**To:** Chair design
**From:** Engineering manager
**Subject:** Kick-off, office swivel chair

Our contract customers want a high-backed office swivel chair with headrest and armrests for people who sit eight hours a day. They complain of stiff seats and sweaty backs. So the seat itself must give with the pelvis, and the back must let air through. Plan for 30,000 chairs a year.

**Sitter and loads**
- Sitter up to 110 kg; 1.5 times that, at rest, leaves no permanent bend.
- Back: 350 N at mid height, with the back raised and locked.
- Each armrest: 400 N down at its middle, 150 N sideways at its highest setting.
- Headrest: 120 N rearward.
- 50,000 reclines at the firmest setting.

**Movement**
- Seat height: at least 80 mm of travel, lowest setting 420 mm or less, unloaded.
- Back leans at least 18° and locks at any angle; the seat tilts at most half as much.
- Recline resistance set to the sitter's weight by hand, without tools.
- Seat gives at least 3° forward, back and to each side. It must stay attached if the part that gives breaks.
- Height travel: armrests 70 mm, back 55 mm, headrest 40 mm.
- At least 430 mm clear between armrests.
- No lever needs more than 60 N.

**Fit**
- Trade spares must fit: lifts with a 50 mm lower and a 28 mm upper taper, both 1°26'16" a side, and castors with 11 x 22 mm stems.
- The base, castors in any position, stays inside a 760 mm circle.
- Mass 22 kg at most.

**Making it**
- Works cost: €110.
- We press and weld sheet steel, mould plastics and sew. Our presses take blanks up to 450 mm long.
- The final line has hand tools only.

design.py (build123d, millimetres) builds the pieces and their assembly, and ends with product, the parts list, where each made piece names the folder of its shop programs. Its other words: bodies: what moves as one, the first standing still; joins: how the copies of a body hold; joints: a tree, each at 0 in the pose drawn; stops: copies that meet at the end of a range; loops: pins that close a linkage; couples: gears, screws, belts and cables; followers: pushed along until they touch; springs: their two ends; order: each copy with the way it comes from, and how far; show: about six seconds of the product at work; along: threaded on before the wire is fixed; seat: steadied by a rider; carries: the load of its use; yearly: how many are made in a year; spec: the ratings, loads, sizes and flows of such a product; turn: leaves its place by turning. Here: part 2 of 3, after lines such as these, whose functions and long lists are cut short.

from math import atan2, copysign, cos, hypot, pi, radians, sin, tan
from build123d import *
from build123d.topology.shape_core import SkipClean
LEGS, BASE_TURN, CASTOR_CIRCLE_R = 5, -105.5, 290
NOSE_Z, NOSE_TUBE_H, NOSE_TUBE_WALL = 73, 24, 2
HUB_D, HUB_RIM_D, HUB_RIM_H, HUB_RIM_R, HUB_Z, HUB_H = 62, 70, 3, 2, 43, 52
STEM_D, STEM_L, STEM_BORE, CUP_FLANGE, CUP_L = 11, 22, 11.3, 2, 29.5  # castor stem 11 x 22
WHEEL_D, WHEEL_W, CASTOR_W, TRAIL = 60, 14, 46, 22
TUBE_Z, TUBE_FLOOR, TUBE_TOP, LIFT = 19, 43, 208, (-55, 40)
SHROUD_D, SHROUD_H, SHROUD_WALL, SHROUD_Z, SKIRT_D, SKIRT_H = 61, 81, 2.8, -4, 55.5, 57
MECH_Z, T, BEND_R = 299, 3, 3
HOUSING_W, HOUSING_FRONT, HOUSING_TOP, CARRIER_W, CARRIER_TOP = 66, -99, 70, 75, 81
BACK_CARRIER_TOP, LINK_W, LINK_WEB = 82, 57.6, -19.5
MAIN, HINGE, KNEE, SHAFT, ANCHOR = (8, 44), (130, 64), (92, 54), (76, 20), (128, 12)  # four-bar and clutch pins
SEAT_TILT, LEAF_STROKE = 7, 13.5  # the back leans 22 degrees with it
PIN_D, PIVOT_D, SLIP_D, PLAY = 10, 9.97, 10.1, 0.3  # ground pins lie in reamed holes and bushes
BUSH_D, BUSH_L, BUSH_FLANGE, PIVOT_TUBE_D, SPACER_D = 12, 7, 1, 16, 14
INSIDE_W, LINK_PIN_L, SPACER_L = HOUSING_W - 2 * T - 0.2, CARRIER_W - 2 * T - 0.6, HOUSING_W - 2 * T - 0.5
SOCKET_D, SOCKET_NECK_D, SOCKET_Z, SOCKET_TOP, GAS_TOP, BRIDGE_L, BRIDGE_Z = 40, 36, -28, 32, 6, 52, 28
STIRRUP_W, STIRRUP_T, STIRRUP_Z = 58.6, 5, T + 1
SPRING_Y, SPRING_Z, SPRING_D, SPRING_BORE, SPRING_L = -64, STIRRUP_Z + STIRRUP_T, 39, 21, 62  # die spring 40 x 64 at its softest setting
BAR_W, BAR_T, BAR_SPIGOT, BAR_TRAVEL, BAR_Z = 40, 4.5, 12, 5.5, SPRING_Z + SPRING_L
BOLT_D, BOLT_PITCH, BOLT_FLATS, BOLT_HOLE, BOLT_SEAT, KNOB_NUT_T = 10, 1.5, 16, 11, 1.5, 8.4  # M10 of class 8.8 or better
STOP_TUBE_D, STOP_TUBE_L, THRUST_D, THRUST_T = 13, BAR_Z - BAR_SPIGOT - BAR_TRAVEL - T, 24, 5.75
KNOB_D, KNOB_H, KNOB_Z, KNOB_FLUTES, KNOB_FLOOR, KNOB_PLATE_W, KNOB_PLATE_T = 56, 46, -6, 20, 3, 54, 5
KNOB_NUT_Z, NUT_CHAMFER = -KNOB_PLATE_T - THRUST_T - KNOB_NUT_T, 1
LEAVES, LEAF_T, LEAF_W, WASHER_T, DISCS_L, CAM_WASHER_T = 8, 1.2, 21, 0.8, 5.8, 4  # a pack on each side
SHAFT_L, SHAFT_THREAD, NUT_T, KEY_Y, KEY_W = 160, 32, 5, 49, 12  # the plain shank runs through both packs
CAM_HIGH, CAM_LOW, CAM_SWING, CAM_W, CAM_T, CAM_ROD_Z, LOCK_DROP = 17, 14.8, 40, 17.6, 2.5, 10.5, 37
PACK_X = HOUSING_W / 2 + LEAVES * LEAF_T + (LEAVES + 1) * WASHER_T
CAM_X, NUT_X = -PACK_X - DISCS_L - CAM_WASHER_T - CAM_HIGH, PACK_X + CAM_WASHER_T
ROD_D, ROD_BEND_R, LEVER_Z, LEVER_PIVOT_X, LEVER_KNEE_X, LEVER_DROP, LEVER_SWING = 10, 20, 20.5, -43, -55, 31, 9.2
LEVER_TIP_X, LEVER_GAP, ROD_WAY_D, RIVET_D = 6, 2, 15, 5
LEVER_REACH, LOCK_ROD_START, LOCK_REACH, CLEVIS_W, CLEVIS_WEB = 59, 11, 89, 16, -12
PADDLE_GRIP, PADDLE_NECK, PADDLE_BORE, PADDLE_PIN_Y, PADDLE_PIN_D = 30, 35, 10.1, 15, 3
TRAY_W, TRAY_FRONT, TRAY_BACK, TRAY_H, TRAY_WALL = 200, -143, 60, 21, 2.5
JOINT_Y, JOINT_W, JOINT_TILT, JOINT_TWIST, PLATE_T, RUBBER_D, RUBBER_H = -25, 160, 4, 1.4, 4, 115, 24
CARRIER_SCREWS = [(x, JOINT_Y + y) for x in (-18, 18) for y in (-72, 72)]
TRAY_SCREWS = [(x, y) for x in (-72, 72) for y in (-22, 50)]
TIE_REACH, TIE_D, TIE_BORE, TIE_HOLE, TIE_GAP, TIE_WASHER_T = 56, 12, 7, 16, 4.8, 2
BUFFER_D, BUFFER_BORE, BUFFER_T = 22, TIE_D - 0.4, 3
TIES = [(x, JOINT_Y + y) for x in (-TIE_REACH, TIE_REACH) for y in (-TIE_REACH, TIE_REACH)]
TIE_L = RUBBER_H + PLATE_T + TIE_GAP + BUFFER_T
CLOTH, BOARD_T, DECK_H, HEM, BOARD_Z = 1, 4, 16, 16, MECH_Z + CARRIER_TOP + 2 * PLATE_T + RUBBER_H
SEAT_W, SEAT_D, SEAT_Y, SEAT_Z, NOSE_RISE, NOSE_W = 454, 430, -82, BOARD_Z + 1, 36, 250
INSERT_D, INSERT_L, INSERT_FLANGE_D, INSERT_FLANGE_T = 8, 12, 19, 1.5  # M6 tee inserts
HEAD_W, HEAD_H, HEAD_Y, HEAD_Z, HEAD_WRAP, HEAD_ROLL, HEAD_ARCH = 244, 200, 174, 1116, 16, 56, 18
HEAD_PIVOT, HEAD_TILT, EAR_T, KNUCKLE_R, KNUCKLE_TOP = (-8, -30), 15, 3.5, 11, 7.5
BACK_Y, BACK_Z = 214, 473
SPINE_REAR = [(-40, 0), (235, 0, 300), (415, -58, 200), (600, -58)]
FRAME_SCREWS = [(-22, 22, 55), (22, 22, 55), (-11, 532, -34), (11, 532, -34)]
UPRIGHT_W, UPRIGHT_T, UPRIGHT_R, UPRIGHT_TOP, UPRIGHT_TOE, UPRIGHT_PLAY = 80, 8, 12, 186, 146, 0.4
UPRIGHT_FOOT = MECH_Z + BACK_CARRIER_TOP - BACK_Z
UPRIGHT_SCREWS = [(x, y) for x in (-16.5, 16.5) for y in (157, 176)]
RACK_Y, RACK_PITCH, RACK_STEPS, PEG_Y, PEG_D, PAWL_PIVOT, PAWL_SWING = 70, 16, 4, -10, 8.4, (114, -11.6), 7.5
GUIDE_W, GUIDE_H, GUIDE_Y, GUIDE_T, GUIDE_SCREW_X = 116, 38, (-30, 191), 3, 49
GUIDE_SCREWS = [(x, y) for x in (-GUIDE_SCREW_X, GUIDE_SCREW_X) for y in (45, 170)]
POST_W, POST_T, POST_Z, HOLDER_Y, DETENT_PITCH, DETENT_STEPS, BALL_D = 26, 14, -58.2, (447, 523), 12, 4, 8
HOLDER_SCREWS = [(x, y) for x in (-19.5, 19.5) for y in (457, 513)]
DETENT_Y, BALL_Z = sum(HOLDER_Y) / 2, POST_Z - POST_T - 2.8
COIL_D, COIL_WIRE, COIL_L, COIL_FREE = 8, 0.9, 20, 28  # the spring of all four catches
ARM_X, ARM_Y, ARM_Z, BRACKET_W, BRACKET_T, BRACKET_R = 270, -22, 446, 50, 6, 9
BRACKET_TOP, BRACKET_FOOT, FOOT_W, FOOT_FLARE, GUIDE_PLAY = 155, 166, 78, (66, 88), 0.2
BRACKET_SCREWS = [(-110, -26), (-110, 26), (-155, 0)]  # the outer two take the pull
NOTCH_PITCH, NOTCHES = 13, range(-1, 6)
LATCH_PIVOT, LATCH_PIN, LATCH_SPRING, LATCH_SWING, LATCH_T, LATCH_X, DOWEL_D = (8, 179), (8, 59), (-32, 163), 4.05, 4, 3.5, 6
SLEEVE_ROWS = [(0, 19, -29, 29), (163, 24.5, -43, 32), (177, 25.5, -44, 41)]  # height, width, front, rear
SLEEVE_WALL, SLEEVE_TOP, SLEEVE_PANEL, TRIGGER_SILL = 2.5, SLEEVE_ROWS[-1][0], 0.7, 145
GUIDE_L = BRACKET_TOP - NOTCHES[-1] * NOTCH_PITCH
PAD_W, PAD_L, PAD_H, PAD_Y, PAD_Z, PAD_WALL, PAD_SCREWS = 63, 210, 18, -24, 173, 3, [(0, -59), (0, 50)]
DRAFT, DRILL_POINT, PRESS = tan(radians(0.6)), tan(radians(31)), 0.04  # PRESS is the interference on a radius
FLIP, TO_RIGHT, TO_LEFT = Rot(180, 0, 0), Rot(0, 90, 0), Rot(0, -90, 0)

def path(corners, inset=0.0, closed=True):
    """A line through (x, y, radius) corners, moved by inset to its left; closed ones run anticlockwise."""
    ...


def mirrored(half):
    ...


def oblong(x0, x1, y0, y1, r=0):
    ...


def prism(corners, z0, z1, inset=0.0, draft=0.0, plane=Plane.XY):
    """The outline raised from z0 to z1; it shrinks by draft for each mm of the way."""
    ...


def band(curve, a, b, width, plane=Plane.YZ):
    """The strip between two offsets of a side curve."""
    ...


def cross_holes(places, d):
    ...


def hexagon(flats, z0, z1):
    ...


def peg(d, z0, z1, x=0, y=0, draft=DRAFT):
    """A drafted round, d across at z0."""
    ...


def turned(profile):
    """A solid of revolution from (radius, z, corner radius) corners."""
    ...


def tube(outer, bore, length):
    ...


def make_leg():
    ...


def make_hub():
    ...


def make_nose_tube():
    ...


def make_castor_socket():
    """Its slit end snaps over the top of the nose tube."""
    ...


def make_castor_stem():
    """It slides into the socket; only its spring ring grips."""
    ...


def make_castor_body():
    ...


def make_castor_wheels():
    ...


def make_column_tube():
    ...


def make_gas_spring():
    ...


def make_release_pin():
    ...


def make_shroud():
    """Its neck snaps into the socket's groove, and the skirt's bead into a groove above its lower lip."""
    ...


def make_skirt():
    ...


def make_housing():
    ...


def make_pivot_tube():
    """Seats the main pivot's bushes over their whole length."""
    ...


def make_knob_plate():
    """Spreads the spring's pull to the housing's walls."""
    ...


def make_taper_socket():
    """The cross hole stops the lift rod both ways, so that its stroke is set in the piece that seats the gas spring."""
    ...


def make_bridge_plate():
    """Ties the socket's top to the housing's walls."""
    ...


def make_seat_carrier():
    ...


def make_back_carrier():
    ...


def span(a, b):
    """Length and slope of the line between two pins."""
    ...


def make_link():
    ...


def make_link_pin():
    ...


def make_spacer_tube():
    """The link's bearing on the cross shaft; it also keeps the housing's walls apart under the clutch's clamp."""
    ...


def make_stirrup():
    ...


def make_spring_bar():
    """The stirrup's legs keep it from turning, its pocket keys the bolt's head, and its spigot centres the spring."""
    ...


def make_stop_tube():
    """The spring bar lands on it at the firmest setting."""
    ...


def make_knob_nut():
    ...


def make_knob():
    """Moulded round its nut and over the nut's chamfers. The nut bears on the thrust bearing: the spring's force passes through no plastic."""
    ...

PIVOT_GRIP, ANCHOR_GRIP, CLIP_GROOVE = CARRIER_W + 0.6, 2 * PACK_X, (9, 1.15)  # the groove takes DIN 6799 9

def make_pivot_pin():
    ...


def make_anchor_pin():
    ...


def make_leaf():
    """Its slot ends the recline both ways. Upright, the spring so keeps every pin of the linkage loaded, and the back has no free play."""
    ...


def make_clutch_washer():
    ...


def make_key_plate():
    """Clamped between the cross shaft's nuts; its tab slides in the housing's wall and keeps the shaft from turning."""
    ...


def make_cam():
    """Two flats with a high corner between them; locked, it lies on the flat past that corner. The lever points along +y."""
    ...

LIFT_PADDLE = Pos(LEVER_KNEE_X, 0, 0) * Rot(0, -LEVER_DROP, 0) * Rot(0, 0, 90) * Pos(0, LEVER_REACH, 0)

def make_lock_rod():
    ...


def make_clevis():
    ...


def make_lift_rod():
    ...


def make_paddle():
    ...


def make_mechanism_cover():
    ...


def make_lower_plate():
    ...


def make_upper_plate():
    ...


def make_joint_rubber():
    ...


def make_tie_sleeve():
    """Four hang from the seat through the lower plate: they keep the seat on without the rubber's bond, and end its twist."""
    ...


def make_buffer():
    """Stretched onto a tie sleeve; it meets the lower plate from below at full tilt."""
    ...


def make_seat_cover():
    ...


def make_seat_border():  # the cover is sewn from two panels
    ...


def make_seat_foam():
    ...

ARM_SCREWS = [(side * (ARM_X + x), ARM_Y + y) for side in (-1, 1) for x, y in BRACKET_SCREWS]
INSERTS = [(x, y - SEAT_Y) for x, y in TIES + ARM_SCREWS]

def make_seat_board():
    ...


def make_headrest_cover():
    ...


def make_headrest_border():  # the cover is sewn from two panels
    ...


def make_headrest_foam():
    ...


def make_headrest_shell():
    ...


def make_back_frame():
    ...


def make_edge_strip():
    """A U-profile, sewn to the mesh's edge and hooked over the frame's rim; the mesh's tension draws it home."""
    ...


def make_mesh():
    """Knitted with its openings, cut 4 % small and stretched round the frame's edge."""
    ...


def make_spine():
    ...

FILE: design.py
def make_upright():
    foot, toe, rear = UPRIGHT_FOOT, BACK_Y - UPRIGHT_TOE, -UPRIGHT_T - UPRIGHT_PLAY
    with BuildPart() as part:
        add(band([(foot, toe), (foot, rear, UPRIGHT_R + UPRIGHT_T), (UPRIGHT_TOP, rear)], 0, UPRIGHT_T, UPRIGHT_W))
        with BuildSketch():
            with Locations(*[(0, RACK_Y + RACK_PITCH / 4 + k * RACK_PITCH) for k in range(RACK_STEPS + 1)]):
                RectangleRounded(16, RACK_PITCH / 2, 1.5)
            with Locations((0, PEG_Y + RACK_STEPS * RACK_PITCH / 2)):
                SlotOverall(RACK_STEPS * RACK_PITCH + PEG_D, PEG_D + 0.6, rotation=90)
        extrude(amount=-2 * UPRIGHT_T, mode=Mode.SUBTRACT)
        with Locations(*[(x, foot, BACK_Y - y) for x, y in UPRIGHT_SCREWS]):
            Cylinder(4, 3 * UPRIGHT_T, rotation=(90, 0, 0), mode=Mode.SUBTRACT)  # M8
    return part.part


GUIDE_OUTLINE = oblong(-GUIDE_W / 2, GUIDE_W / 2, *GUIDE_Y, 8)
PAWL_SPRING_Y, PAWL_BUTTON = PAWL_PIVOT[0] - 26, oblong(-7, 7, PAWL_PIVOT[0] + 20, PAWL_PIVOT[0] + 43, 1)


def make_back_guide():
    floor, face = GUIDE_T - GUIDE_H, -UPRIGHT_T - 2 * UPRIGHT_PLAY
    with BuildPart() as part:
        add(prism(GUIDE_OUTLINE, 0, -GUIDE_H, draft=DRAFT))
        fillet(part.edges().group_by(Axis.Z)[0], 3)
        add(prism(GUIDE_OUTLINE, 0, floor, GUIDE_T, DRAFT), mode=Mode.SUBTRACT)
        for x, y0, y1, z in ((UPRIGHT_W / 2 + 1.5, GUIDE_Y[0] + 1, GUIDE_Y[1] - 1, 0), (28, GUIDE_Y[0] + 1, GUIDE_Y[1] - 1, face), (9, PAWL_PIVOT[0] - 12, PAWL_PIVOT[0] + 12, face)):
            for side in (-1, 1):
                add(prism(oblong(side * x - 1.4, side * x + 1.4, y0, y1), floor - 0.5, z, draft=DRAFT))  # ribs that guide the upright and hold the pawl
        add(prism(oblong(-UPRIGHT_W / 2 - UPRIGHT_PLAY, UPRIGHT_W / 2 + UPRIGHT_PLAY, GUIDE_Y[0] - 1, GUIDE_Y[0] + 5), face, 1), mode=Mode.SUBTRACT)
        add(prism([(PAWL_PIVOT[0] - 3.2, face + 1), (PAWL_PIVOT[0] - 3.1, PAWL_PIVOT[1] - 3.1, 3), (PAWL_PIVOT[0] + 3.1, PAWL_PIVOT[1] - 3.1, 3), (PAWL_PIVOT[0] + 3.2, face + 1)], -12, 12, plane=Plane.YZ), mode=Mode.SUBTRACT)
        add(peg(PEG_D, -1, floor - 0.5, 0, PEG_Y, -DRAFT))  # ends the travel, in the upright's slot
        add(prism(oblong(-1.4, 1.4, GUIDE_Y[0] + 1, PEG_Y + 20), floor - 0.5, face - 0.5, draft=DRAFT))
        add(peg(4, -GUIDE_H, -5, 0, PEG_Y), mode=Mode.SUBTRACT)
        add(peg(5.5, floor - 0.5, floor + 5, 0, PAWL_SPRING_Y))
        add(prism(PAWL_BUTTON, -GUIDE_H, floor), mode=Mode.SUBTRACT)
        for x, y in GUIDE_SCREWS:
            add(peg(16, floor - 0.5, 0, x, y))
            add(peg(11, -GUIDE_H, -4, x, y), mode=Mode.SUBTRACT)
            add(peg(5.2, -4, 0, x, y, 0), mode=Mode.SUBTRACT)
    return part.part


def make_pawl():
    """Drawn about its trunnions: the ramped tooth below clicks up the rack, the button above frees it."""
    tooth, seat = RACK_Y - PAWL_PIVOT[0], GUIDE_T - GUIDE_H + COIL_L - PAWL_PIVOT[1]
    side = [(tooth + 0.8, 8), (tooth, 3.6), (tooth, 1.5, 1), (tooth + 7, -1.5), (tooth + 13, seat), (0, seat), (28.5, -7, 1), (28.5, -27), (24, -27), (24, -31, 1), (37, -31, 1), (37, -27), (32.5, -27), (32.5, -2.5, 2), (0, 2), (tooth + 14, 1.2),
            (tooth + 12, 3.2), (tooth + 7, 3.2), (tooth + 2.3, 8)]
    with BuildPart() as part:
        add(prism(side, 0, 6, draft=DRAFT, plane=Plane.YZ))
        add(TO_RIGHT * peg(6, 0, 12))
        mirror(about=Plane.YZ)
        add(peg(5.5, seat + 1, seat - 4, 0, PAWL_SPRING_Y - PAWL_PIVOT[0]))
    return part.part


POST_PIVOT = (HEAD_Z + HEAD_PIVOT[0] - BACK_Z, BACK_Y - HEAD_Y + HEAD_PIVOT[1])


def make_headrest_post():
    (y, z), front, rear, low = POST_PIVOT, POST_Z, POST_Z - POST_T, HOLDER_Y[0] - DETENT_STEPS * DETENT_PITCH
    notches = [p for k in range(DETENT_STEPS, -1, -1) for p in ((DETENT_Y - k * DETENT_PITCH - 3, rear), (DETENT_Y - k * DETENT_PITCH, rear + 2), (DETENT_Y - k * DETENT_PITCH + 3, rear))]
    side = [(low - 3.5, front), (low - 3.5, rear - 2.5), (low, rear - 2.5), (low, rear), *notches, (HOLDER_Y[1], rear), (HOLDER_Y[1], rear - 2.5), (HOLDER_Y[1] + 3, rear - 2.5), (HOLDER_Y[1] + 3, rear),
            (y - 28, rear, 46), (y + 6, z - 16, 20), (y + 15, z + 1, 8), (y + 15, z + KNUCKLE_TOP), (y - 15, z + KNUCKLE_TOP), (y - 15, z + 1, 8), (y - 7, z - 12, 6), (y - 35, front, 34)]
    groove = [(low, front - 3.8, 1), (low, rear + 3.8, 1), (y - 29.5, rear + 3.8, 42), (y + 3, z - 14.5, 16), (y + 11.5, z + 1, 5), (y + 11.5, z + 4, 1), (y - 11.5, z + 4, 1), (y - 11.5, z + 1.5, 4),
              (y - 3, z - 12, 10), (y - 33.5, front - 3.8, 38)]
    with BuildPart() as part:
        add(prism(side, 0, POST_W / 2, draft=DRAFT, plane=Plane.YZ))
        add(prism(groove, POST_W / 2, 1.8, draft=DRAFT, plane=Plane.YZ), mode=Mode.SUBTRACT)
        with Locations(Pos(0, y, z) * TO_RIGHT):
            add(peg(13, 0, POST_W / 2))
            add(peg(6.3, 0, POST_W / 2, draft=-DRAFT), mode=Mode.SUBTRACT)
        mirror(about=Plane.YZ)
    return part.part


def make_post_holder():
    face, half, floor = SPINE_REAR[-1][1], POST_W / 2 + 0.2, POST_Z - POST_T - 0.2
    seat = BALL_Z - 2.55 - COIL_L
    with BuildPart() as part:
        add(prism(oblong(-25, 25, *HOLDER_Y, 5), face, face - 4))
        add(prism(oblong(-half - 2.5, half + 2.5, *HOLDER_Y), face - 4, floor - 3, draft=DRAFT))
        add(prism(oblong(-half - 0.15, half + 0.15, HOLDER_Y[0] - 1, HOLDER_Y[1] + 1), face, floor, draft=DRAFT), mode=Mode.SUBTRACT)
        add(peg(14, floor - 2, seat - 2.5, 0, DETENT_Y))
        add(peg(BALL_D + 0.7, floor, seat, 0, DETENT_Y), mode=Mode.SUBTRACT)
        with Locations(*[(x, y, face) for x, y in HOLDER_SCREWS]):
            Hole(1.9, 4)
    return part.part


def make_catch_spring():
    return tube(COIL_D, COIL_D - 2 * COIL_WIRE, COIL_L)


# Arms

def arm_bracket(hand):
    """The foot widens round its outer screws. The notches open to one side of the slot; its other wall stops the lock pin."""
    plan = [(BRACKET_W / 2, -BRACKET_T), (BRACKET_W / 2, FOOT_FLARE[0], 15), (FOOT_W / 2, FOOT_FLARE[1], 15), (FOOT_W / 2, 120, 15), (BRACKET_W / 3, BRACKET_FOOT, 5)]
    foot, low, high = BOARD_Z - BRACKET_T - ARM_Z, *(LATCH_PIN[1] + 0.5 + NOTCH_PITCH * k for k in (NOTCHES[0], NOTCHES[-1]))
    with BuildPart() as part:
        add(band([(-BRACKET_FOOT, foot), (BRACKET_T / 2, foot, BRACKET_R + BRACKET_T), (BRACKET_T / 2, BRACKET_TOP)], 0, BRACKET_T, FOOT_W, Plane.XZ))
        add(Rot(0, 0, 90) * prism(mirrored(plan), foot, BRACKET_TOP), mode=Mode.INTERSECT)
        with BuildSketch(Plane.YZ):
            with Locations((0, (low + high) / 2)):
                Rectangle(DOWEL_D + 1, high - low)
            with Locations((hand * LATCH_PIN[0] / 2, (low + high) / 2)):
                with GridLocations(0, NOTCH_PITCH, 1, len(NOTCHES)):
                    SlotCenterToCenter(LATCH_PIN[0], DOWEL_D + 1)
        extrude(amount=BRACKET_T, both=True, mode=Mode.SUBTRACT)
        with Locations(*[(x, y, foot + BRACKET_T) for x, y in BRACKET_SCREWS]):
            Hole(3.3, BRACKET_T)
    return part.part


def make_right_bracket():
    return arm_bracket(-1)


def make_left_bracket():
    return arm_bracket(1)


def sleeve_body(inset=0.0):
    rows = [(max(z, inset), oblong(-w / 2, w / 2, front, rear, 5)) for z, w, front, rear in SLEEVE_ROWS]
    return Solid.make_loft([Plane.XY.offset(z) * path(corners, inset) for z, corners in rows], ruled=True)


SLEEVE_FLANGE, TRIGGER_WINDOW = oblong(-20, 20, PAD_SCREWS[0][1] - 8, PAD_SCREWS[1][1] + 8, 5), oblong(-6.6, 6.6, -51, -30)


def guide_reliefs():
    """The guide ribs lean in toward their tops, so that the bracket is held closely both there and in the foot's slot."""
    x, y = (size / 2 + GUIDE_PLAY + GUIDE_L * DRAFT for size in (BRACKET_T, BRACKET_W))
    return [Rot(0, 0, a) * prism(relief, 0, GUIDE_L, draft=DRAFT) for a in (0, 180) for relief in (oblong(-x, x, 17.8, 22.2), oblong(-0.4, 4, 20, y))]

def sleeve_blank():
    x, y, floor = BRACKET_T / 2 + GUIDE_PLAY, BRACKET_W / 2 + GUIDE_PLAY, 4
    (foot, foot_w, *_), (neck, neck_w, *_) = SLEEVE_ROWS[:2]
    with BuildPart() as ribs:
        add([Rot(0, 0, a) * prism(rib, 1, GUIDE_L, draft=DRAFT) for a in (0, 180) for rib in (oblong(-15, 15, 18.2, 21.8), oblong(0, 3.6, 24, 50))])
        add(prism(oblong(-15, 15, -50, 50), 1, floor))
        add(sleeve_body(1), mode=Mode.INTERSECT)
    with BuildPart() as panel:  # sunk in the front face, under the trigger
        add(prism(mirrored([(foot_w / 2 - 5.5, foot), (neck_w / 2 - 6, neck)]), 0, 60, plane=Plane.XZ))
        add(Pos(0, SLEEVE_PANEL) * sleeve_body(), mode=Mode.SUBTRACT)
    with BuildPart() as part:
        add(sleeve_body())
        add(panel.part, mode=Mode.SUBTRACT)
        add(prism(SLEEVE_FLANGE, SLEEVE_TOP, PAD_Z, draft=DRAFT))
        add(sleeve_body(SLEEVE_WALL), mode=Mode.SUBTRACT)
        add(ribs.part)
        add([prism(oblong(-x, x, -y, y), 0, floor), *guide_reliefs()], mode=Mode.SUBTRACT)
        add(prism(TRIGGER_WINDOW, TRIGGER_SILL, SLEEVE_TOP, draft=-DRAFT), mode=Mode.SUBTRACT)
        cross_holes([LATCH_PIVOT], DOWEL_D + 0.1)  # cradle for the latch's pivot
        with Locations(*[(*p, SLEEVE_TOP) for p in PAD_SCREWS]):
            Hole(2.3, 5)
    return part.part


def make_arm_sleeve():
    with BuildPart() as part:
        add(sleeve_blank())
        with Locations((10, *LATCH_PIN)):
            Cylinder(DOWEL_D / 2 + 0.25, 8, rotation=(0, 90, 0), mode=Mode.SUBTRACT)  # way in for the lock pin
    return part.part


def latch_leg(side):
    with BuildPart() as part:
        add(prism(side, 0, LATCH_T, draft=2 * DRAFT, plane=Plane.YZ))
        cross_holes([LATCH_PIVOT], DOWEL_D + 0.2)
        cross_holes([LATCH_PIN], DOWEL_D)
    return part.part


LATCH_SIDE = oblong(LATCH_PIN[0] - 7, LATCH_PIN[0] + 7, LATCH_PIN[1] - 9, LATCH_PIVOT[1] + 7, 6.5)


def make_latch_link():
    return latch_leg(LATCH_SIDE)


def make_latch():
    y, z = LATCH_SPRING
    trigger = [(-42, z, 1), (-42, 154.5), (-49, 153, 1.5), (-49, 149.5, 1.5), (-42, 149), (-42, 146), (-38.5, 146), (-38.5, z - 4), (-27, z - 4), (-27, z)]
    with BuildPart() as part:
        add(latch_leg([*LATCH_SIDE[:3], (-3, LATCH_PIVOT[1] + 7, 8), (-24, z, 5), (-36, z), (-36, z - 9, 2), (LATCH_PIN[0] - 7, z - 17, 10)]))
        for x in (-LATCH_X - 6, 6 - LATCH_X):
            add(prism(trigger, 0, x, draft=2 * DRAFT, plane=Plane.YZ))
        add(peg(5.5, z - 1, z + 4, 0, y))
    return part.part


PAD_OUTLINE = oblong(-PAD_W / 2, PAD_W / 2, PAD_Y - PAD_L / 2, PAD_Y + PAD_L / 2, 6)


def make_arm_pad():
    roof, seat, spring = PAD_H - PAD_WALL, SLEEVE_TOP - PAD_Z, LATCH_SPRING[1] + COIL_L - PAD_Z
    y0, r, top = LATCH_PIVOT[0], DOWEL_D / 2 + 0.05, LATCH_PIVOT[1] + DOWEL_D / 2 - PAD_Z
    with BuildPart() as part:
        add(prism(PAD_OUTLINE, 0, PAD_H, draft=2 * DRAFT))
        fillet(part.edges().group_by(Axis.Z)[-1], 2.5)
        add(prism(PAD_OUTLINE, 0, roof, PAD_WALL, 2 * DRAFT), mode=Mode.SUBTRACT)
        for x in (-16, 16):
            add(prism(oblong(x - 1, x + 1, PAD_Y - PAD_L / 2 + 1.5, PAD_Y + PAD_L / 2 - 1.5), roof + 0.5, seat, draft=DRAFT))
        for x in (-10, 0, 10):  # saddles that put the arm's load straight on the latch's pivot
            saddle_rib = prism(oblong(x - 1.5, x + 1.5, y0 - 10, y0 + 10), roof + 0.5, seat, draft=DRAFT)
            add(saddle_rib - prism([(y0 - r - 0.3, 0), (y0 + r + 0.3, 0), (y0 + r, top, r - 0.1), (y0 - r, top, r - 0.1)], -15, 15, plane=Plane.YZ))
        for x, y in PAD_SCREWS:
            add(peg(9, roof + 0.5, seat, x, y))
            add(peg(3.4, seat, roof, x, y, 0), mode=Mode.SUBTRACT)
        add(peg(12, roof + 0.5, spring - 3, LATCH_X, LATCH_SPRING[0]))
        add(peg(COIL_D + 1, spring - 3, spring, LATCH_X, LATCH_SPRING[0]), mode=Mode.SUBTRACT)
        add(peg(5, spring, roof, LATCH_X, LATCH_SPRING[0]), mode=Mode.SUBTRACT)
    return part.part


# Standard parts

def make_screw(d, length, head_d, head_h, key=0):
    """A button head with a hexagon socket, or without key a pointed pan-head tapping screw."""
    tip = [(d / 2 - 0.6, -length), (d / 2, 0.6 - length)] if key else [(0.1 * d, -length), (d / 2, 0.8 * d - length)]
    screw = turned([(0, -length), *tip, (d / 2, 0), (head_d / 2, 0), (head_d / 2, head_h, 0.8 * head_h), (0, head_h)])
    return screw - hexagon(key or d / 2, head_h / 3, head_h)


def make_bolt(d, length, flats, head_h):
    return hexagon(flats, 0, head_h) + Pos(0, 0, -length) * Solid.make_cylinder(d / 2, length)


def make_nut(d, flats, height, collar=0):
    return hexagon(flats, 0, height) + Solid.make_cylinder(0.45 * flats, height + collar) - Solid.make_cylinder(d / 2, height + collar)


def make_spring_pin(d, length):
    r, wall = d / 2 + PRESS, d / 5
    return turned([(r - wall, 0), (r - wall / 3, 0), (r, 1), (r, length - 1), (r - wall / 3, length), (r - wall, length)]) - prism(oblong(-0.3, 0.3, -d, 0), 0, length)


def make_pin(d, length):
    r, tip = d / 2, 0.6
    return turned([(0, 0), (r - tip, 0), (r, tip), (r, length - tip), (r - tip, length), (0, length)])


def make_insert():
    """Pressed in from above, so that the screw draws its flange onto the board."""
    r, rim = INSERT_D / 2 + PRESS, INSERT_FLANGE_D / 2
    return turned([(3, -INSERT_L), (r - INSERT_L * DRAFT, -INSERT_L), (r, 0), (rim, 0), (rim, INSERT_FLANGE_T), (3, INSERT_FLANGE_T)])


def make_bush():
    bore, seat, end = PIN_D / 2, BUSH_D / 2 + PRESS, BUSH_FLANGE - BUSH_L
    return turned([(bore, end), (seat - 0.3, end), (seat, end + 0.6), (seat, 0), (9, 0), (9, BUSH_FLANGE), (bore, BUSH_FLANGE)])


def make_clip(groove, outer, t):
    return tube(outer, groove, t) - prism(oblong(0, outer, -0.42 * groove, 0.42 * groove), 0, t)


def make_rivet():
    """Semi-tubular, as set: only the hollow end is rolled over, so the shank keeps its size and the rod turns on it."""
    r, bore, end = RIVET_D / 2, 0.35 * RIVET_D, -CLEVIS_W - 1
    return turned([(0, end + 2), (bore, end + 2), (bore, end, 0.9), (4.2, end, 0.9), (4.2, -CLEVIS_W), (r, -CLEVIS_W), (r, 0), (RIVET_D, 0), (RIVET_D, 1.5, 1.4), (0, 1.5)])


def make_eye_bolt():
    eye = Rot(90, 0, 0) * Pos(0, 0, -6) * tube(20, PIN_D, 12)
    return eye + Rot(0, 90, 0) * Pos(0, 0, 7) * Solid.make_cylinder(PIN_D / 2, SHAFT_L - 7)


# Where the groups stand
MECH, SEAT = Pos(0, 0, MECH_Z), Pos(0, SEAT_Y, SEAT_Z)
BACK, HEAD = Pos(0, BACK_Y, BACK_Z) * Rot(90, 0, 0), Pos(0, HEAD_Y, HEAD_Z) * Rot(90, 0, 0)
ARMS = [Pos(side * ARM_X, ARM_Y, ARM_Z) for side in (-1, 1)]
SPOKES = [Rot(0, 0, BASE_TURN + k * 360 / LEGS) for k in range(LEGS)]
NOSES = [spoke * Pos(CASTOR_CIRCLE_R, 0, 0) for spoke in SPOKES]
CAM = MECH * Pos(CAM_X, *SHAFT) * Rot(0, -LOCK_DROP, 0) * Rot(0, 0, 90)
LEVER = MECH * Pos(0, 0, LEVER_Z)
JOINT_Z, TIE_Z, KNOB = MECH_Z + CARRIER_TOP, BOARD_Z - PLATE_T - TIE_L, MECH * Pos(0, SPRING_Y)
BUSHES = [(MAIN, HOUSING_W), (HINGE, HOUSING_W), (KNEE, LINK_W)]
PADDLES = [LEVER * LIFT_PADDLE, CAM * Pos(0, LOCK_REACH, CAM_ROD_Z)]
HINGE_END = HEAD * Pos(POST_W / 2 + EAR_T, *HEAD_PIVOT) * TO_RIGHT


def pack(pin, side):
    return [MECH * Pos(side * (HOUSING_W / 2 + k * (LEAF_T + WASHER_T)), *pin) * Rot(0, side * 90, 0) for k in range(LEAVES + 1)]


if __name__ == "__main__":
    leg, nose_tube, castor_socket = make_leg(), make_nose_tube(), make_castor_socket()
    castor_stem, castor_body, castor_wheels = make_castor_stem(), make_castor_body(), make_castor_wheels()
    pivot_pin, bush, leaf, paddle, catch_spring = make_pivot_pin(), make_bush(), make_leaf(), make_paddle(), make_catch_spring()
    sleeve, latch, latch_link, arm_pad = make_arm_sleeve(), make_latch(), make_latch_link(), make_arm_pad()
    washer, cam_washer, clip, insert = make_clutch_washer(), tube(28, 10.5, CAM_WASHER_T), make_clip(9, 18.5, 1.1), make_insert()
    tie_sleeve, buffer, tie_washer, tie_screw = make_tie_sleeve(), make_buffer(), tube(BUFFER_D, 6.6, TIE_WASHER_T), make_screw(6, 60, 10.5, 3.3, 4)
    cover_screw, cover_washer = make_screw(4, 8, 7.6, 2.2, 2.5), tube(12, 4.3, 1)
    plate_screw, seat_screw, upright_screw = make_screw(6, 16, 10.5, 3.3, 4), make_screw(6, 25, 10.5, 3.3, 4), make_screw(8, 12, 14, 4.4, 5)
    lock_nut, shaft_nut = make_nut(6, 10, 5.2, 1.8), make_nut(10, 16, NUT_T)
    back_screw, pad_screw, holder_screw = make_screw(4.8, 16, 9.1, 4), make_screw(4.2, 13, 8, 3.5), make_screw(3.5, 16, 6.6, 2.9)
    latch_pivot, lock_pin, paddle_pin = make_pin(DOWEL_D, 28), make_pin(DOWEL_D + PRESS, 14), make_spring_pin(PADDLE_PIN_D, 12)
    assembly = Compound(children=[
        Pos(0, 0, HUB_Z) * make_hub(),  # Hub-1
        *[spoke * leg for spoke in SPOKES],  # Leg
        *[nose * Pos(0, 0, NOSE_Z) * nose_tube for nose in NOSES],  # Nose tube
        *[nose * Pos(0, 0, NOSE_Z - CUP_FLANGE) * castor_socket for nose in NOSES],  # Castor socket
        *[nose * Pos(0, 0, NOSE_Z - CUP_FLANGE) * castor_stem for nose in NOSES],  # Castor stem
        *[nose * castor_body for nose in NOSES],  # Castor body
        *[nose * Pos(TRAIL, 0, WHEEL_D / 2) * castor_wheels for nose in NOSES],  # Castor wheels
        Pos(0, 0, 0) * make_column_tube(),  # Column tube-1
        MECH * make_gas_spring(),  # Gas spring-1
        MECH * make_release_pin(),  # Release pin-1
        MECH * Pos(0, 0, SHROUD_Z) * make_shroud(),  # Shroud-1
        MECH * Pos(0, 0, SHROUD_Z - SHROUD_H) * make_skirt(),  # Skirt-1
        MECH * make_housing(),  # Housing-1
        MECH * make_taper_socket(),  # Taper socket-1
        MECH * Pos(0, 0, BRIDGE_Z) * make_bridge_plate(),  # Bridge plate-1
        MECH * Pos(-HOUSING_W / 2, *MAIN) * TO_RIGHT * make_pivot_tube(),  # Pivot tube-1
        KNOB * Pos(0, 0, -KNOB_PLATE_T) * make_knob_plate(),  # Knob plate-1
        MECH * make_seat_carrier(),  # Seat carrier-1
        MECH * make_back_carrier(),  # Back carrier-1
        MECH * Pos(0, *SHAFT) * Rot(span(SHAFT, KNEE)[1], 0, 0) * make_link(),  # Link-1
        *[MECH * Pos(side * width / 2, *pin) * Rot(0, side * 90, 0) * bush for pin, width in BUSHES for side in (-1, 1)],  # Bush
        *[MECH * Pos(-CARRIER_W / 2, *pin) * TO_LEFT * pivot_pin for pin in (MAIN, HINGE)],  # Pivot pin
        *[MECH * Pos(PIVOT_GRIP - CARRIER_W / 2, *pin) * TO_RIGHT * clip for pin in (MAIN, HINGE)],  # Pivot clip
        MECH * Pos(-LINK_PIN_L / 2, *KNEE) * TO_RIGHT * make_link_pin(),  # Link pin-1
        MECH * Pos(-SPACER_L / 2, *SHAFT) * TO_RIGHT * make_spacer_tube(),  # Spacer tube-1
        KNOB * Pos(0, 0, STIRRUP_Z) * make_stirrup(),  # Stirrup-1
        KNOB * Pos(0, 0, SPRING_Z) * tube(SPRING_D, SPRING_BORE, SPRING_L),  # Recline spring-1
        KNOB * Pos(0, 0, BAR_Z) * make_spring_bar(),  # Spring bar-1
        KNOB * Pos(0, 0, BAR_Z + BOLT_SEAT) * make_bolt(BOLT_D, 110, BOLT_FLATS, 6.4),  # Knob bolt-1
        KNOB * Pos(0, 0, T) * make_stop_tube(),  # Stop tube-1
        KNOB * Pos(0, 0, -KNOB_PLATE_T - THRUST_T) * tube(THRUST_D, BOLT_D + 0.1, THRUST_T),  # Thrust bearing-1
        KNOB * Pos(0, 0, KNOB_NUT_Z) * make_knob_nut(),  # Knob nut-1
        KNOB * Pos(0, 0, KNOB_Z) * make_knob(),  # Knob-1
        KNOB * Pos(0, 0, KNOB_NUT_Z - KNOB_FLOOR) * FLIP * make_nut(BOLT_D, BOLT_FLATS, KNOB_NUT_T, 3),  # Stop nut-1
        MECH * Pos(CAM_X, *SHAFT) * make_eye_bolt(),  # Cross shaft-1
        *[MECH * Pos(x, *SHAFT) * TO_RIGHT * shaft_nut for x in (NUT_X, NUT_X + NUT_T + T)],  # Shaft nut
        MECH * Pos(NUT_X + NUT_T + T, *SHAFT) * TO_LEFT * Rot(0, 0, 180) * make_key_plate(),  # Key plate-1
        *[place * washer for side in (-1, 1) for place in pack(SHAFT, side)],  # Clutch washer
        *[place * Pos(0, 0, WASHER_T) * Rot(0, 0, 90 + side * span(ANCHOR, SHAFT)[1]) * leaf for side in (-1, 1) for place in pack(ANCHOR, side)[:-1]],  # Leaf
        MECH * Pos(-PACK_X, *ANCHOR) * TO_LEFT * make_anchor_pin(),  # Anchor pin-1
        MECH * Pos(ANCHOR_GRIP - PACK_X, *ANCHOR) * TO_RIGHT * clip,  # Anchor clip-1
        MECH * Pos(-PACK_X, *SHAFT) * TO_LEFT * tube(20, 10.2, DISCS_L),  # Disc springs-1
        *[MECH * Pos(x, *SHAFT) * TO_LEFT * cam_washer for x in (-PACK_X - DISCS_L, NUT_X)],  # Cam washer
        CAM * make_cam(),  # Cam-1
        CAM * Pos(-9, 0, 0) * TO_RIGHT * make_spring_pin(PIN_D, 18),  # Cam pin-1
        CAM * Pos(0, LOCK_ROD_START, CAM_ROD_Z) * Rot(-90, 0, 0) * make_lock_rod(),  # Lock rod-1
        LEVER * make_lift_rod(),  # Lift rod-1
        LEVER * Pos(LEVER_PIVOT_X, 0, 0) * Rot(0, 0, 90) * make_clevis(),  # Clevis-1
        LEVER * Pos(LEVER_PIVOT_X, -CLEVIS_W / 2, 0) * Rot(90, 0, 0) * make_rivet(),  # Lever rivet-1
        *[place * paddle for place in PADDLES],  # Paddle
        *[place * Pos(0, PADDLE_PIN_Y, -8) * paddle_pin for place in PADDLES],  # Paddle pin
        Pos(0, 0, JOINT_Z - TRAY_WALL) * make_mechanism_cover(),  # Mechanism cover-1
        Pos(0, 0, JOINT_Z) * make_lower_plate(),  # Lower plate-1
        Pos(0, JOINT_Y, JOINT_Z + PLATE_T) * make_joint_rubber(),  # Joint rubber-1
        Pos(0, 0, BOARD_Z) * Rot(0, 180, 0) * make_upper_plate(),  # Upper plate-1
        *[Pos(*p, JOINT_Z - T) * FLIP * plate_screw for p in CARRIER_SCREWS],  # Plate screw
        *[Pos(*p, JOINT_Z + PLATE_T) * lock_nut for p in CARRIER_SCREWS],  # Plate nut
        *[Pos(*p, JOINT_Z - TRAY_WALL) * FLIP * cover_washer for p in TRAY_SCREWS],  # Cover washer
        *[Pos(*p, JOINT_Z - TRAY_WALL - 1) * FLIP * cover_screw for p in TRAY_SCREWS],  # Cover screw
        SEAT * make_seat_board(),  # Seat board-1
        SEAT * make_seat_foam(),  # Seat foam-1
        SEAT * make_seat_cover(),  # Seat cover-1

        SEAT * make_seat_border(),  # Seat border-1
        *[SEAT * Pos(*p, DECK_H + BOARD_T) * insert for p in INSERTS],  # Insert
        *[Pos(*p, TIE_Z) * tie_sleeve for p in TIES],  # Tie sleeve
        *[Pos(*p, TIE_Z) * buffer for p in TIES],  # Buffer
        *[Pos(*p, TIE_Z) * FLIP * tie_washer for p in TIES],  # Tie washer
        *[Pos(*p, TIE_Z - TIE_WASHER_T) * FLIP * tie_screw for p in TIES],  # Tie screw
        *[Pos(*p, BOARD_Z - BRACKET_T) * FLIP * seat_screw for p in ARM_SCREWS],  # Seat screw
        ARMS[0] * Rot(0, 0, 180) * make_right_bracket(),  # Right bracket-1
        ARMS[1] * make_left_bracket(),  # Left bracket-1
        *[arm * sleeve for arm in ARMS],  # Arm sleeve
        *[arm * Pos(LATCH_X, 0, 0) * latch for arm in ARMS],  # Latch
        *[arm * Pos(-LATCH_X - LATCH_T, 0, 0) * latch_link for arm in ARMS],  # Latch link
        *[arm * Pos(-14, *LATCH_PIVOT) * TO_RIGHT * latch_pivot for arm in ARMS],  # Latch pivot
        *[arm * Pos(-7, *LATCH_PIN) * TO_RIGHT * lock_pin for arm in ARMS],  # Lock pin
        *[arm * Pos(LATCH_X, *LATCH_SPRING) * catch_spring for arm in ARMS],  # Catch spring
        *[arm * Pos(0, 0, PAD_Z) * arm_pad for arm in ARMS],  # Arm pad
        *[arm * Pos(*p, PAD_Z) * FLIP * pad_screw for arm in ARMS for p in PAD_SCREWS],  # Pad screw
        BACK * make_upright(),  # Upright-1
        *[MECH * Pos(*p, BACK_CARRIER_TOP - T) * FLIP * upright_screw for p in UPRIGHT_SCREWS],  # Upright screw
        BACK * make_spine(),  # Spine-1
        BACK * make_back_frame(),  # Back frame-1
        BACK * make_mesh(),  # Mesh-1
        BACK * make_edge_strip(),  # Edge strip-1
        BACK * make_back_guide(),  # Back guide-1
        BACK * Pos(0, *PAWL_PIVOT) * make_pawl(),  # Pawl-1
        BACK * Pos(0, PAWL_SPRING_Y, GUIDE_T - GUIDE_H) * catch_spring,  # Catch spring-3
        *[BACK * Pos(x, y, z - 4) * FLIP * back_screw for x, y, z in FRAME_SCREWS + [(*p, 0) for p in GUIDE_SCREWS]],  # Back screw
        BACK * make_headrest_post(),  # Headrest post-1
        BACK * make_post_holder(),  # Post holder-1
        BACK * Pos(0, DETENT_Y, BALL_Z) * Solid.make_sphere(BALL_D / 2),  # Detent ball-1
        BACK * Pos(0, DETENT_Y, BALL_Z - 2.55 - COIL_L) * catch_spring,  # Catch spring-4
        *[BACK * Pos(*p, SPINE_REAR[-1][1] - 4) * FLIP * holder_screw for p in HOLDER_SCREWS],  # Holder screw
        HEAD * make_headrest_shell(),  # Headrest shell-1
        HEAD * make_headrest_foam(),  # Headrest foam-1
        HEAD * make_headrest_cover(),  # Headrest cover-1
        HEAD * make_headrest_border(),  # Headrest border-1
        HEAD * Pos(-POST_W / 2 - EAR_T, *HEAD_PIVOT) * TO_LEFT * make_screw(6, 45, 10.5, 3.3, 4),  # Hinge screw-1
        HINGE_END * tube(12, 6.4, 1.6),  # Hinge washer-1
        HINGE_END * Pos(0, 0, 1.6) * tube(12.5, 6.2, 1.5),  # Hinge springs-1
        HINGE_END * Pos(0, 0, 3.1) * lock_nut,  # Hinge nut-1
    ])


def copies(name, first, last=None):
    return [f"{name}-{k}" for k in (range(first, last + 1) if last else range(1, first + 1))]


def ones(*names):
    return [f"{name}-1" for name in names]


def spot(place, x=0, y=0, z=0):
    return [round(v, 3) for v in (place * Pos(x, y, z)).position]


def joint(name, kind, on, moves, at, axis, **more):
    return {"name": name, "type": kind, "on": on, "moves": moves, "at": at, "axis": axis, **more}


def put(names, way=None, travel=60, **more):
    return {"put": [names] if isinstance(names, str) else names, **({"from": way, "travel": travel} if way else {}), **more}


def group(name, *steps):
    return {"group": name, "steps": list(steps)}


RIGHT, LEFT, REAR, FRONT, ABOVE, BELOW = [1, 0, 0], [-1, 0, 0], [0, 1, 0], [0, -1, 0], [0, 0, 1], [0, 0, -1]
FIVE, SIDES = range(1, LEGS + 1), {1: "right", 2: "left"}  # the sitter's right and left
BLACK, STEEL_BLACK, GREY_CLOTH = "#161616 plastic", "#181818 paint", "#48484a fabric"
BRACKETS, PACK, TIE_PIECES = {1: "Right bracket-1", 2: "Left bracket-1"}, LEAVES + 1, ("Tie sleeve", "Buffer", "Tie washer", "Tie screw")
MADE = {
    ("mild steel S235", "chrome"): ["Hub", "Nose tube"],
    ("structural steel S355", "chrome"): ["Leg"],
    ("mild steel S235", STEEL_BLACK): ["Taper socket", "Clevis", "Pivot tube", "Spacer tube"],
    ("structural steel S355", STEEL_BLACK): ["Housing", "Bridge plate", "Knob plate", "Seat carrier", "Back carrier", "Link", "Stirrup", "Lower plate", "Upper plate", "Right bracket", "Left bracket", "Upright"],
    ("mild steel S235", "blackened steel"): ["Cam", "Leaf", "Clutch washer", "Stop tube", "Tie sleeve"],
    ("sintered steel", "blackened steel"): ["Spring bar"],
    ("structural steel S355", "blackened steel"): ["Lock rod", "Key plate"],
    ("steel C45", "blackened steel"): ["Lift rod", "Link pin"],
    ("bolt steel 23MnB4", "zinc steel"): ["Pivot pin", "Anchor pin"],
    ("spring steel", "blackened steel"): ["Catch spring"],
    ("PP", BLACK): ["Shroud", "Skirt", "Mechanism cover"],
    ("PA6", BLACK): ["Castor socket", "Knob"],
    ("PA6-GF30", BLACK): ["Paddle", "Seat board", "Arm sleeve", "Arm pad", "Latch", "Latch link", "Spine", "Back frame", "Back guide", "Pawl", "Headrest post", "Post holder", "Headrest shell"],
    ("rubber NR", "black rubber"): ["Joint rubber", "Buffer"],
    ("foam", "#3a3a3a foam"): ["Seat foam", "Headrest foam"],
    ("fabric", GREY_CLOTH): ["Seat cover", "Seat border", "Headrest cover", "Headrest border"],
}
CASTOR, COLUMN = "twin-wheel castor 60 mm, load-braked, stem 11 x 22", "self-locking gas spring (chair lift actuator) 50/28, stroke 95, 300 N, class 4"
STANDARD = {
    "Pivot clip": "DIN6799 9", "Anchor clip": "DIN6799 9", "Knob bolt": "ISO4017 M10x110", "Knob nut": "ISO4032 M10", "Stop nut": "ISO7040 M10", "Shaft nut": "ISO4035 M10",
    "Plate screw": "ISO7380 M6x16", "Plate nut": "ISO7040 M6", "Latch pivot": "ISO2338 6x28", "Pad screw": "TAPPING 4.2x13", "Back screw": "TAPPING 4.8x16", "Holder screw": "TAPPING 3.5x16",
    "Detent ball": "BALL 8", "Hinge screw": "ISO7380 M6x45", "Hinge washer": "ISO7089 M6", "Hinge nut": "ISO7040 M6",
    "Seat screw": "ISO7380 M6x25", "Tie screw": "ISO7380 M6x60", "Upright screw": "ISO7380 M8x12", "Cover screw": "ISO7380 M4x8",  # these four have a thread-locking patch
}
SPRING_PINS = {"Cam pin": "10x18", "Paddle pin": "3x12"}
WASHERS = {"Cover washer": "large washer ISO 7093 M4", "Tie washer": "extra large washer ISO 7094 M6", "Cam washer": "hardened washer DIN 6340 M10"}
pieces = {name: {"folder": name.lower().replace(" ", "_"), "material": material, "finish": finish} for (material, finish), names in MADE.items() for name in names}
pieces |= {name: {"bought": size, "finish": "blackened steel"} for name, size in STANDARD.items()}
pieces |= {name: {"bought": f"slotted spring pin ISO 8752 {size}", "finish": "blackened steel", "material": "spring steel"} for name, size in SPRING_PINS.items()}
pieces |= {name: {"bought": size, "finish": "blackened steel", "material": "steel"} for name, size in WASHERS.items()}
pieces |= {
    "Castor stem": {"bought": CASTOR, "finish": "zinc steel", "material": "steel", "grams": 28},
    "Castor body": {"bought": CASTOR, "finish": BLACK, "material": "PA6", "grams": 35},
    "Castor wheels": {"bought": CASTOR, "finish": BLACK, "material": "PA6", "grams": 65},
    "Column tube": {"bought": COLUMN, "finish": STEEL_BLACK, "material": "steel", "grams": 480},
    "Gas spring": {"bought": COLUMN, "finish": "blackened steel", "material": "steel", "grams": 450},
    "Release pin": {"bought": COLUMN, "finish": "white plastic", "material": "acetal (POM)", "grams": 2},
    "Cross shaft": {"bought": f"eye bolt DIN 444 B M10x{SHAFT_L}, 10.9", "finish": "blackened steel", "material": "steel",
                    "threads": [{"male": True, "d": 10, "pitch": 1.5, "from": [SHAFT_L - SHAFT_THREAD, 0, 0], "to": [SHAFT_L, 0, 0]}]},
    "Insert": {"bought": "flanged tee insert M6 for plastics, ribbed barrel 8.4 x 12 for an 8 mm hole", "finish": "zinc steel", "material": "steel",
               "threads": [{"male": False, "d": 6, "pitch": 1, "from": [0, 0, -INSERT_L], "to": [0, 0, INSERT_FLANGE_T]}]},
    "Lever rivet": {"bought": "semi-tubular rivet DIN 6791 5x20", "finish": "blackened steel", "material": "steel", "set": True},
    "Lock pin": {"bought": "grooved pin ISO 8740 6x14", "finish": "blackened steel", "material": "steel"},
    "Thrust bearing": {"bought": "needle thrust bearing AXK 1024 between an AS and an LS washer", "finish": "zinc steel", "material": "steel", "grams": 13},
    "Mesh": {"bought": "warp-knitted polyester chair mesh, sold by the metre, cut to size", "finish": "#1c1c1c fabric", "material": "fabric", "grams": 70},
    "Edge strip": {"bought": "extruded sew-on hook profile for upholstery, sold by the metre", "finish": BLACK, "material": "PP", "grams": 50},
    "Bush": {"bought": "flanged steel-backed PTFE bush ISO 3547 10x12x7", "finish": "zinc steel", "material": "steel"},
    "Recline spring": {"bought": "die spring ISO 10243 heavy load 40x64, 269 N/mm", "finish": "red paint", "material": "spring steel", "grams": 270},
    "Disc springs": {"bought": "four disc springs DIN 2093 20x10.2x1.25, in series, 2000 N", "finish": "blackened steel", "material": "spring steel", "grams": 9},
    "Hinge springs": {"bought": "two disc springs DIN 2093 A 12.5, nested, 1300 N", "finish": "blackened steel", "material": "spring steel", "grams": 1},
}


def threaded_on(washers, leaves, travel):
    """Washers go on the cross shaft, and leaves on both it and the anchor pin, in turn."""
    return [put(name, RIGHT, travel) for pair in zip(washers, leaves) for name in pair] + [put(washers[-1], RIGHT, travel)]


product = {
    "name": "Office swivel chair",
    "yearly": 30000,
    "pieces": pieces,
    "bodies": {
        "base": ones("Hub", "Column tube") + [c for name in ("Leg", "Nose tube", "Castor socket", "Castor stem") for c in copies(name, LEGS)],
        **{f"castor {k}": [f"Castor body-{k}"] for k in FIVE},
        **{f"wheels {k}": [f"Castor wheels-{k}"] for k in FIVE},
        "housing": ones("Gas spring", "Taper socket", "Housing", "Bridge plate", "Pivot tube", "Knob plate", "Clevis", "Lever rivet", "Shroud", "Skirt", "Stop tube", "Thrust bearing")
        + ones("Cross shaft", "Key plate", "Disc springs", "Cam pin") + copies("Shaft nut", 2) + ["Cam washer-2"]  # the shaft floats a few tenths endwise, so that both packs are clamped
        + copies("Bush", 2) + copies("Clutch washer", 2 * PACK),
        "release pin": ones("Release pin"),
        "lift lever": ones("Lift rod", "Paddle", "Paddle pin"),
        "lock lever": ones("Cam", "Lock rod") + ["Paddle-2", "Paddle pin-2"],
        "cam washer": ones("Cam washer"),
        "knob": ones("Knob", "Knob nut"),
        "spring bar": ones("Spring bar", "Knob bolt", "Stop nut"),
        "link": ones("Link", "Spacer tube") + copies("Bush", 5, 6),
        "leaves": copies("Leaf", 2 * LEAVES),
        "seat carrier": ones("Seat carrier", "Stirrup", "Recline spring", "Lower plate", "Joint rubber", "Mechanism cover") + copies("Plate screw", 4) + copies("Cover screw", 4) + copies("Cover washer", 4)
        + copies("Plate nut", 4) + copies("Pivot pin", 2) + copies("Pivot clip", 2),
        "back carrier": ones("Back carrier", "Link pin", "Anchor pin", "Anchor clip", "Upright") + copies("Bush", 3, 4) + copies("Upright screw", 4),
        "seat": ones("Upper plate", "Seat board", "Seat foam", "Seat cover", "Seat border", "Right bracket", "Left bracket") + copies("Insert", 10) + copies("Seat screw", 6)
        + [c for name in TIE_PIECES for c in copies(name, 4)],
        **{f"{side} arm": [f"{name}-{k}" for name in ("Arm sleeve", "Arm pad", "Latch pivot", "Catch spring")] + copies("Pad screw", 2 * k - 1, 2 * k) for k, side in SIDES.items()},
        **{f"{side} latch": [f"{name}-{k}" for name in ("Latch", "Latch link", "Lock pin")] for k, side in SIDES.items()},
        "back": ones("Spine", "Back frame", "Mesh", "Edge strip", "Back guide", "Post holder") + copies("Catch spring", 3, 4) + copies("Back screw", 8) + copies("Holder screw", 4),
        "pawl": ones("Pawl"),
        "post": ones("Headrest post"),
        "ball": ones("Detent ball"),
        "headrest": ones("Headrest shell", "Headrest foam", "Headrest cover", "Headrest border", "Hinge screw", "Hinge washer", "Hinge springs", "Hinge nut"),
    },
    "joins": [
        *[[f"{name}-{k}", to, "weld"] for k in FIVE for name, to in (("Leg", "Hub-1"), ("Nose tube", f"Leg-{k}"))],  # MIG, from below
        *[[f"Castor socket-{k}", f"Nose tube-{k}", "snap"] for k in FIVE],
        *[[f"Castor stem-{k}", f"Castor socket-{k}", "press"] for k in FIVE],  # the stem's spring ring grips the bore
        ["Column tube-1", "Hub-1", "press"], ["Gas spring-1", "Taper socket-1", "press"],  # self-locking tapers, drawn home by the sitter's weight
        *[[name, "Housing-1", "weld"] for name in ones("Taper socket", "Bridge plate", "Pivot tube", "Knob plate", "Clevis")],  # MIG
        ["Bridge plate-1", "Taper socket-1", "weld"], ["Stirrup-1", "Seat carrier-1", "weld"], ["Spacer tube-1", "Link-1", "weld"], ["Lock rod-1", "Cam-1", "weld"],
        ["Shroud-1", "Taper socket-1", "snap"], ["Skirt-1", "Shroud-1", "snap"],
        *[[f"Bush-{2 * k + side}", seat, "press"] for k, seat in enumerate(ones("Pivot tube", "Back carrier", "Link")) for side in SIDES],
        ["Cam pin-1", "Cross shaft-1", "press"], ["Knob-1", "Knob nut-1", "overmould"],
        *[[f"Paddle pin-{k}", seat, "press"] for k, rod in enumerate(ones("Lift rod", "Lock rod"), 1) for seat in (rod, f"Paddle-{k}")],
        ["Joint rubber-1", "Lower plate-1", "overmould"], ["Joint rubber-1", "Upper plate-1", "overmould"],
        *[[insert, "Seat board-1", "press"] for insert in copies("Insert", 10)],  # the barrel's ribs cut into the boss
        *[[f"{pad} {soft}-1", board, "glue"] for pad, board in (("Seat", "Seat board-1"), ("Headrest", "Headrest shell-1")) for soft in ("foam", "border")],
        *[[f"{pad} cover-1", f"{pad} {name}-1", how] for pad in ("Seat", "Headrest") for name, how in (("border", "sew"), ("foam", "glue"))],  # the glue holds the cloth down in the hollows
        *[[f"Lock pin-{k}", f"{leg}-{k}", "press"] for k in SIDES for leg in ("Latch", "Latch link")],
        ["Mesh-1", "Edge strip-1", "sew"],
    ],
    "joints": [
        *[joint(f"castor {k}", "hinge", "base", f"castor {k}", spot(NOSES[k - 1], z=WHEEL_D), ABOVE) for k in FIVE],
        *[joint(f"wheels {k}", "hinge", f"castor {k}", f"wheels {k}", spot(NOSES[k - 1], TRAIL, 0, WHEEL_D / 2), spot(SPOKES[k - 1], y=1)) for k in FIVE],
        joint("column", "turn-slide", "base", "housing", [0, 0, TUBE_TOP], ABOVE, range=LIFT, after={"lift lever": LEVER_SWING},  # it swivels without the lever
              holds_by=ones("Gas spring", "Column tube")),
        joint("lift lever", "hinge", "housing", "lift lever", spot(LEVER, LEVER_PIVOT_X), REAR, range=[0, LEVER_SWING], holds_by="hand"),
        joint("release pin", "slide", "housing", "release pin", spot(MECH, z=GAS_TOP), ABOVE, range=[-5.5, 0], holds_by="load"),
        joint("lock lever", "hinge", "housing", "lock lever", spot(CAM), REAR, range=[0, CAM_SWING], holds_by=ones("Cam", "Cam washer")),  # MoS2 paste on the cam's edges and pin; the packs stay dry
        joint("cam washer", "slide", "housing", "cam washer", spot(MECH, -PACK_X - DISCS_L, *SHAFT), LEFT, range=[-0.2, CAM_HIGH - CAM_LOW]),
        joint("tension", "hinge", "housing", "knob", spot(KNOB, z=KNOB_Z), ABOVE, range=[0, 360 * BAR_TRAVEL / BOLT_PITCH]),
        joint("spring bar", "slide", "housing", "spring bar", spot(KNOB, z=BAR_Z), ABOVE, range=[-BAR_TRAVEL, 0]),
        joint("recline", "hinge", "housing", "seat carrier", spot(MECH, 0, *MAIN), LEFT, range=[0, SEAT_TILT], after={"lock lever": CAM_SWING}, holds_by=ones("Leaf", "Clutch washer")),
        joint("back hinge", "hinge", "seat carrier", "back carrier", spot(MECH, 0, *HINGE), LEFT),
        joint("link", "hinge", "housing", "link", spot(MECH, 0, *SHAFT), LEFT),
        joint("leaves", "hinge", "back carrier", "leaves", spot(MECH, -(PACK_X + HOUSING_W / 2) / 2, *ANCHOR), LEFT),
        joint("seat joint", "ball", "seat carrier", "seat", [0, JOINT_Y, JOINT_Z + PLATE_T + RUBBER_H / 2], ABOVE, flexes="Joint rubber-1",
              range={"tilt": [-JOINT_TILT, JOINT_TILT], "lean": [-JOINT_TILT, JOINT_TILT], "turn": [-JOINT_TWIST, JOINT_TWIST]}),
        *[j for k, side in SIDES.items() for j in (
            joint(f"{side} arm", "slide", "seat", f"{side} arm", spot(ARMS[k - 1]), ABOVE, range=[NOTCHES[0] * NOTCH_PITCH, NOTCHES[-1] * NOTCH_PITCH],
                  after={f"{side} latch": LATCH_SWING}, holds_by=[f"Lock pin-{k}", BRACKETS[k]]),
            joint(f"{side} latch", "hinge", f"{side} arm", f"{side} latch", spot(ARMS[k - 1], 0, *LATCH_PIVOT), LEFT, range=[0, LATCH_SWING]))],
        joint("back height", "slide", "back carrier", "back", spot(BACK, 0, RACK_Y), ABOVE, range=[0, RACK_STEPS * RACK_PITCH], after={"pawl": PAWL_SWING},  # it clicks up without the button
              holds_by=ones("Pawl", "Upright")),
        joint("pawl", "hinge", "back", "pawl", spot(BACK, 0, *PAWL_PIVOT), RIGHT, range=[0, PAWL_SWING]),
        joint("headrest height", "slide", "back", "post", spot(BACK, 0, DETENT_Y, POST_Z - POST_T / 2), ABOVE, range=[0, DETENT_STEPS * DETENT_PITCH], holds_by=ones("Detent ball", "Headrest post")),
        joint("detent", "slide", "back", "ball", spot(BACK, 0, DETENT_Y, BALL_Z), REAR, range=[0, 1.3]),
        joint("headrest tilt", "hinge", "post", "headrest", spot(HEAD, 0, *HEAD_PIVOT), RIGHT, range=[-HEAD_TILT, HEAD_TILT], holds_by=ones("Headrest shell", "Headrest post")),
    ],
    "stops": [
        *[{"joint": "recline", "at": at, "between": ones("Leaf", "Cross shaft")} for at in (0, SEAT_TILT)],
        *[{"joint": "lift lever", "at": at, "between": ones("Lift rod", "Taper socket")} for at in (0, LEVER_SWING)],
        *[{"joint": f"{side} latch", "at": LATCH_SWING, "between": [f"Lock pin-{k}", BRACKETS[k]]} for k, side in SIDES.items()],
    ],
    "loops": [
        {"between": ["link", "back carrier"], "at": spot(MECH, 0, *KNEE), "axis": RIGHT},
        {"between": ["leaves", "housing"], "type": "slot", "at": spot(MECH, -(PACK_X + HOUSING_W / 2) / 2, *SHAFT), "axis": RIGHT, "along": [0, SHAFT[0] - ANCHOR[0], SHAFT[1] - ANCHOR[1]]},
    ],
    "couples": [{"follows": "spring bar", "drive": "tension", "ratio": -BOLT_PITCH / 360, "between": ones("Knob bolt", "Knob nut")}],
    "followers": [
        {"joint": "release pin", "between": ones("Release pin", "Lift rod"), "toward": 1},
        {"joint": "cam washer", "between": ones("Cam washer", "Cam"), "toward": 1},
        {"joint": "detent", "between": ones("Detent ball", "Headrest post"), "toward": -1},
    ],
